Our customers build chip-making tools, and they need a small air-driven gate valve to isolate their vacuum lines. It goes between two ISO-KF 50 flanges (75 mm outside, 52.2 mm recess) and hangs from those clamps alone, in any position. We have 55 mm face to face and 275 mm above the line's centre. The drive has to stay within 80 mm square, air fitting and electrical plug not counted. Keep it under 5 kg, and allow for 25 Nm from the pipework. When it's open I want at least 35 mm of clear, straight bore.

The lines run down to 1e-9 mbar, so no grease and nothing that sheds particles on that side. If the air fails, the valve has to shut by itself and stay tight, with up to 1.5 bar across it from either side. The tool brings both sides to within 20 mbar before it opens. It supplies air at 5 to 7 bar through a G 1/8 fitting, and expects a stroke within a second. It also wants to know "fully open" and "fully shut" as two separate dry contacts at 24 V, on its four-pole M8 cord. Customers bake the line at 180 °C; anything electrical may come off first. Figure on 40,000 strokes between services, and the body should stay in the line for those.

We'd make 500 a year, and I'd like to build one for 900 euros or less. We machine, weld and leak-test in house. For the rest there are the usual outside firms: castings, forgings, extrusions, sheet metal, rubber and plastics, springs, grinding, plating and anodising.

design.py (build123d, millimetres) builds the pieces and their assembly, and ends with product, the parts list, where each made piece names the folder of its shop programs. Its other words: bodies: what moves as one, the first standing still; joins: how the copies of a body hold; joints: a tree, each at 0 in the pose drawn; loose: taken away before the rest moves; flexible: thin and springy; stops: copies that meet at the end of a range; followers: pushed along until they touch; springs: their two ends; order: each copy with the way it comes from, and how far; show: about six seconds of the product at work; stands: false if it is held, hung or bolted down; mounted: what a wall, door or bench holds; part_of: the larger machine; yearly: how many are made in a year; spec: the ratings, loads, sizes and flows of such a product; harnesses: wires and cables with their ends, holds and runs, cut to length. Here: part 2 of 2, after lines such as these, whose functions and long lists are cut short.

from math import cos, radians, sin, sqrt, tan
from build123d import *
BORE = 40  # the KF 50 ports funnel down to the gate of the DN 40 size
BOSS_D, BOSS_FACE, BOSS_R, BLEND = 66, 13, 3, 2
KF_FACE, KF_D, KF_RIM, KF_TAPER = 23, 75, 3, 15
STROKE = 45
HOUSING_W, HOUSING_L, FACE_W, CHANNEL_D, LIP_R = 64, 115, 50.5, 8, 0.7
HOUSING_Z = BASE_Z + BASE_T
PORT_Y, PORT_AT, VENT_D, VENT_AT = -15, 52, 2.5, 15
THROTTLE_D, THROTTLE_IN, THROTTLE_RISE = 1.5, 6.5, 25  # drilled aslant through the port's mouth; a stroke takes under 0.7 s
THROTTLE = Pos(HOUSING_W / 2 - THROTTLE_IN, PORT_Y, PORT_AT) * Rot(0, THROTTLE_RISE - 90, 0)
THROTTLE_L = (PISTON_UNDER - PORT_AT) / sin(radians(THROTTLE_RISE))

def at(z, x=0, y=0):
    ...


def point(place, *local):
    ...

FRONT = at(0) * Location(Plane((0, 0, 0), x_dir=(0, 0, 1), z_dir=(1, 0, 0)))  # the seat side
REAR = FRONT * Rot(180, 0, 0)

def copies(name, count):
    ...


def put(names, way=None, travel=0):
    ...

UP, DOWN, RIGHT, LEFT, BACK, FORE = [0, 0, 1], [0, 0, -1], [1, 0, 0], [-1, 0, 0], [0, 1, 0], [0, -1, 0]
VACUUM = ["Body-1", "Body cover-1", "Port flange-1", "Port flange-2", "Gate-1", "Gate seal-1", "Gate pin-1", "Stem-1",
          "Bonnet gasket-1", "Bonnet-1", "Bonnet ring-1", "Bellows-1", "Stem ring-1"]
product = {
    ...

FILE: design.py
    "order": [
        {"group": "body", "steps": [put("Body-1"), put("Body cover-1", LEFT, 20), put("Flange bar-1", RIGHT, 20), put("Flange bar-2", LEFT, 20),
                                    put("Port flange-1", RIGHT, 20), put("Port flange-2", LEFT, 20),
                                    put(copies("Dowel", 2), UP, 15), put("Bonnet gasket-1", UP, 15)]},
        {"group": "stem", "steps": [put("Stem-1"), put("Stem ring-1", UP, 45)]},
        {"group": "gate", "steps": [put("Gate-1"), put("Gate seal-1", DOWN, 60)]},  # the bead is vulcanised in place
        {"group": "piston", "steps": [put("Piston-1"), put("Dowel-3", UP, 35), put("Piston seal-1", DOWN, 70), put("Piston band-1", UP, 15)]},
        {"group": "cylinder", "steps": [put("Housing-1"), put("Rod seal-1", UP, 70), put("@piston", UP, 125),
                                        put("Guide bush-1", DOWN, 20), put("Guide pin-1", BACK, 25)]},  # with thread locker
        {"group": "spring pack", "steps": [put("Cap-1"), put("Outer spring-1", DOWN, 55), put("Inner spring-1", DOWN, 105),
                                           put("Spring cup-1", DOWN, 60), put("Cage washer-1", DOWN, 60), put("Cage screw-1", DOWN, 70)]},
        {"group": "indicator", "steps": [put("Indicator cover-1"), put("Plug-1", BACK, 15),
                                         put(["Switch-1", "Switch lever-1"], FORE, 15), put(["Switch-2", "Switch lever-2"], FORE, 15),
                                         put(copies("Nut plate", 2), FORE, 15), put(copies("Switch screw", 4), BACK, 25)]},
        put("Bonnet-1"), put("Bonnet ring-1", UP, 15), put("Bellows-1", UP, 15), put("@stem", UP, 105),
        put("Base plate-1", UP, 95), put(copies("Base screw", 4), UP, 95),
        put(copies("Collar", 4), UP, 85), put(copies("Tie rod", 4), UP, 95), put("@cylinder", UP, 125),
        put("Piston washer-1", UP, 70), put("Piston nut-1", UP, 70), put("@spring pack", UP, 60),
        put("Top plate-1", UP, 60), put(copies("Top washer", 4), UP, 55), put(copies("Top screw", 4), UP, 65),
        put("@gate", DOWN, 20), put("Gate pin-1", RIGHT, 45), put("@body", DOWN, 100),
        {"put": copies("Bonnet screw", 6)[:3], "path": [[0, 0, -14.5], [-40, 0, 0]]},
        {"put": copies("Bonnet screw", 6)[3:], "path": [[0, 0, -14.5], [40, 0, 0]]},
        put("@indicator", BACK, 20), put(copies("Cover screw", 2), BACK, 30),
        put("Shipping cover-1", RIGHT, 20), put("Shipping cover-2", LEFT, 20),
    ],
    "show": [{"move": {"right cover off": 60, "left cover off": 60}, "seconds": 1},
             {"move": {"lift": STROKE}, "seconds": 1.5}, {"move": {"lift": 0}, "seconds": 1.5},
             {"move": {"lift": STROKE}, "seconds": 1}, {"move": {"lift": 0}, "seconds": 1}],
    "stands": False,
    "mounted": ["Port flange-1", "Port flange-2"],
    "part_of": "vacuum line",
    "spec": {
        "mates": [["Port flange-1", "KF50 flange", point(FRONT, 0, 0, KF_FACE), RIGHT],
                  ["Port flange-2", "KF50 flange", point(REAR, 0, 0, KF_FACE), LEFT],
                  ["Housing-1", "G1/8", point(at(HOUSING_Z + PORT_AT, HOUSING_W / 2, PORT_Y)), RIGHT]],
        # the shut gate holds 2 bar, but is moved against 30 mbar at most, which keeps it 0.45 off the walls
        # 2 bar is absolute; 250 C holds for the open body alone; above 80 C the indicator and covers come off
        "vacuum": VACUUM, "wetted": VACUUM, "mbar": 1e-10, "bar": 2, "bake_c": 250, "range_c": [10, 200], "volts": 24,
        "grams": 4200,
        "work": [{"drive": "lift", "by": "fluid", "out": "lift", "travel": STROKE, "newtons": 40, "rated": 1060},
                 {"drive": "lift", "by": "spring", "out": "lift", "travel": STROKE, "newtons": 400}],
        "loads": [{"in": "Housing-1", "bar": 7}, {"in": "Body-1", "bar": 1},
                  {"on": "Port flange-1", "newtons": 500, "way": RIGHT}, {"on": "Gate-1", "newtons": 400, "way": RIGHT},
                  {"on": "Port flange-1", "newtons": 100, "way": DOWN, "at": point(FRONT, 0, 0, KF_FACE + 300)}],  # 30 Nm from the line
        "flows": [{"of": "gas", "bar": 2, "in": point(FRONT, 0, 0, BOSS_FACE), "out": point(REAR, 0, 0, BOSS_FACE),
                   "open": {"lift": STROKE}, "shut": {"lift": 0}, "bore": BORE},
                  {"of": "air", "bar": 7, "in": point(at(HOUSING_Z + PORT_AT, HOUSING_W / 2 - 2, PORT_Y)),
                   "out": point(at(HOUSING_Z) * THROTTLE, 0, 0, THROTTLE_L - THROTTLE_D), "bore": 1}],
    },
}
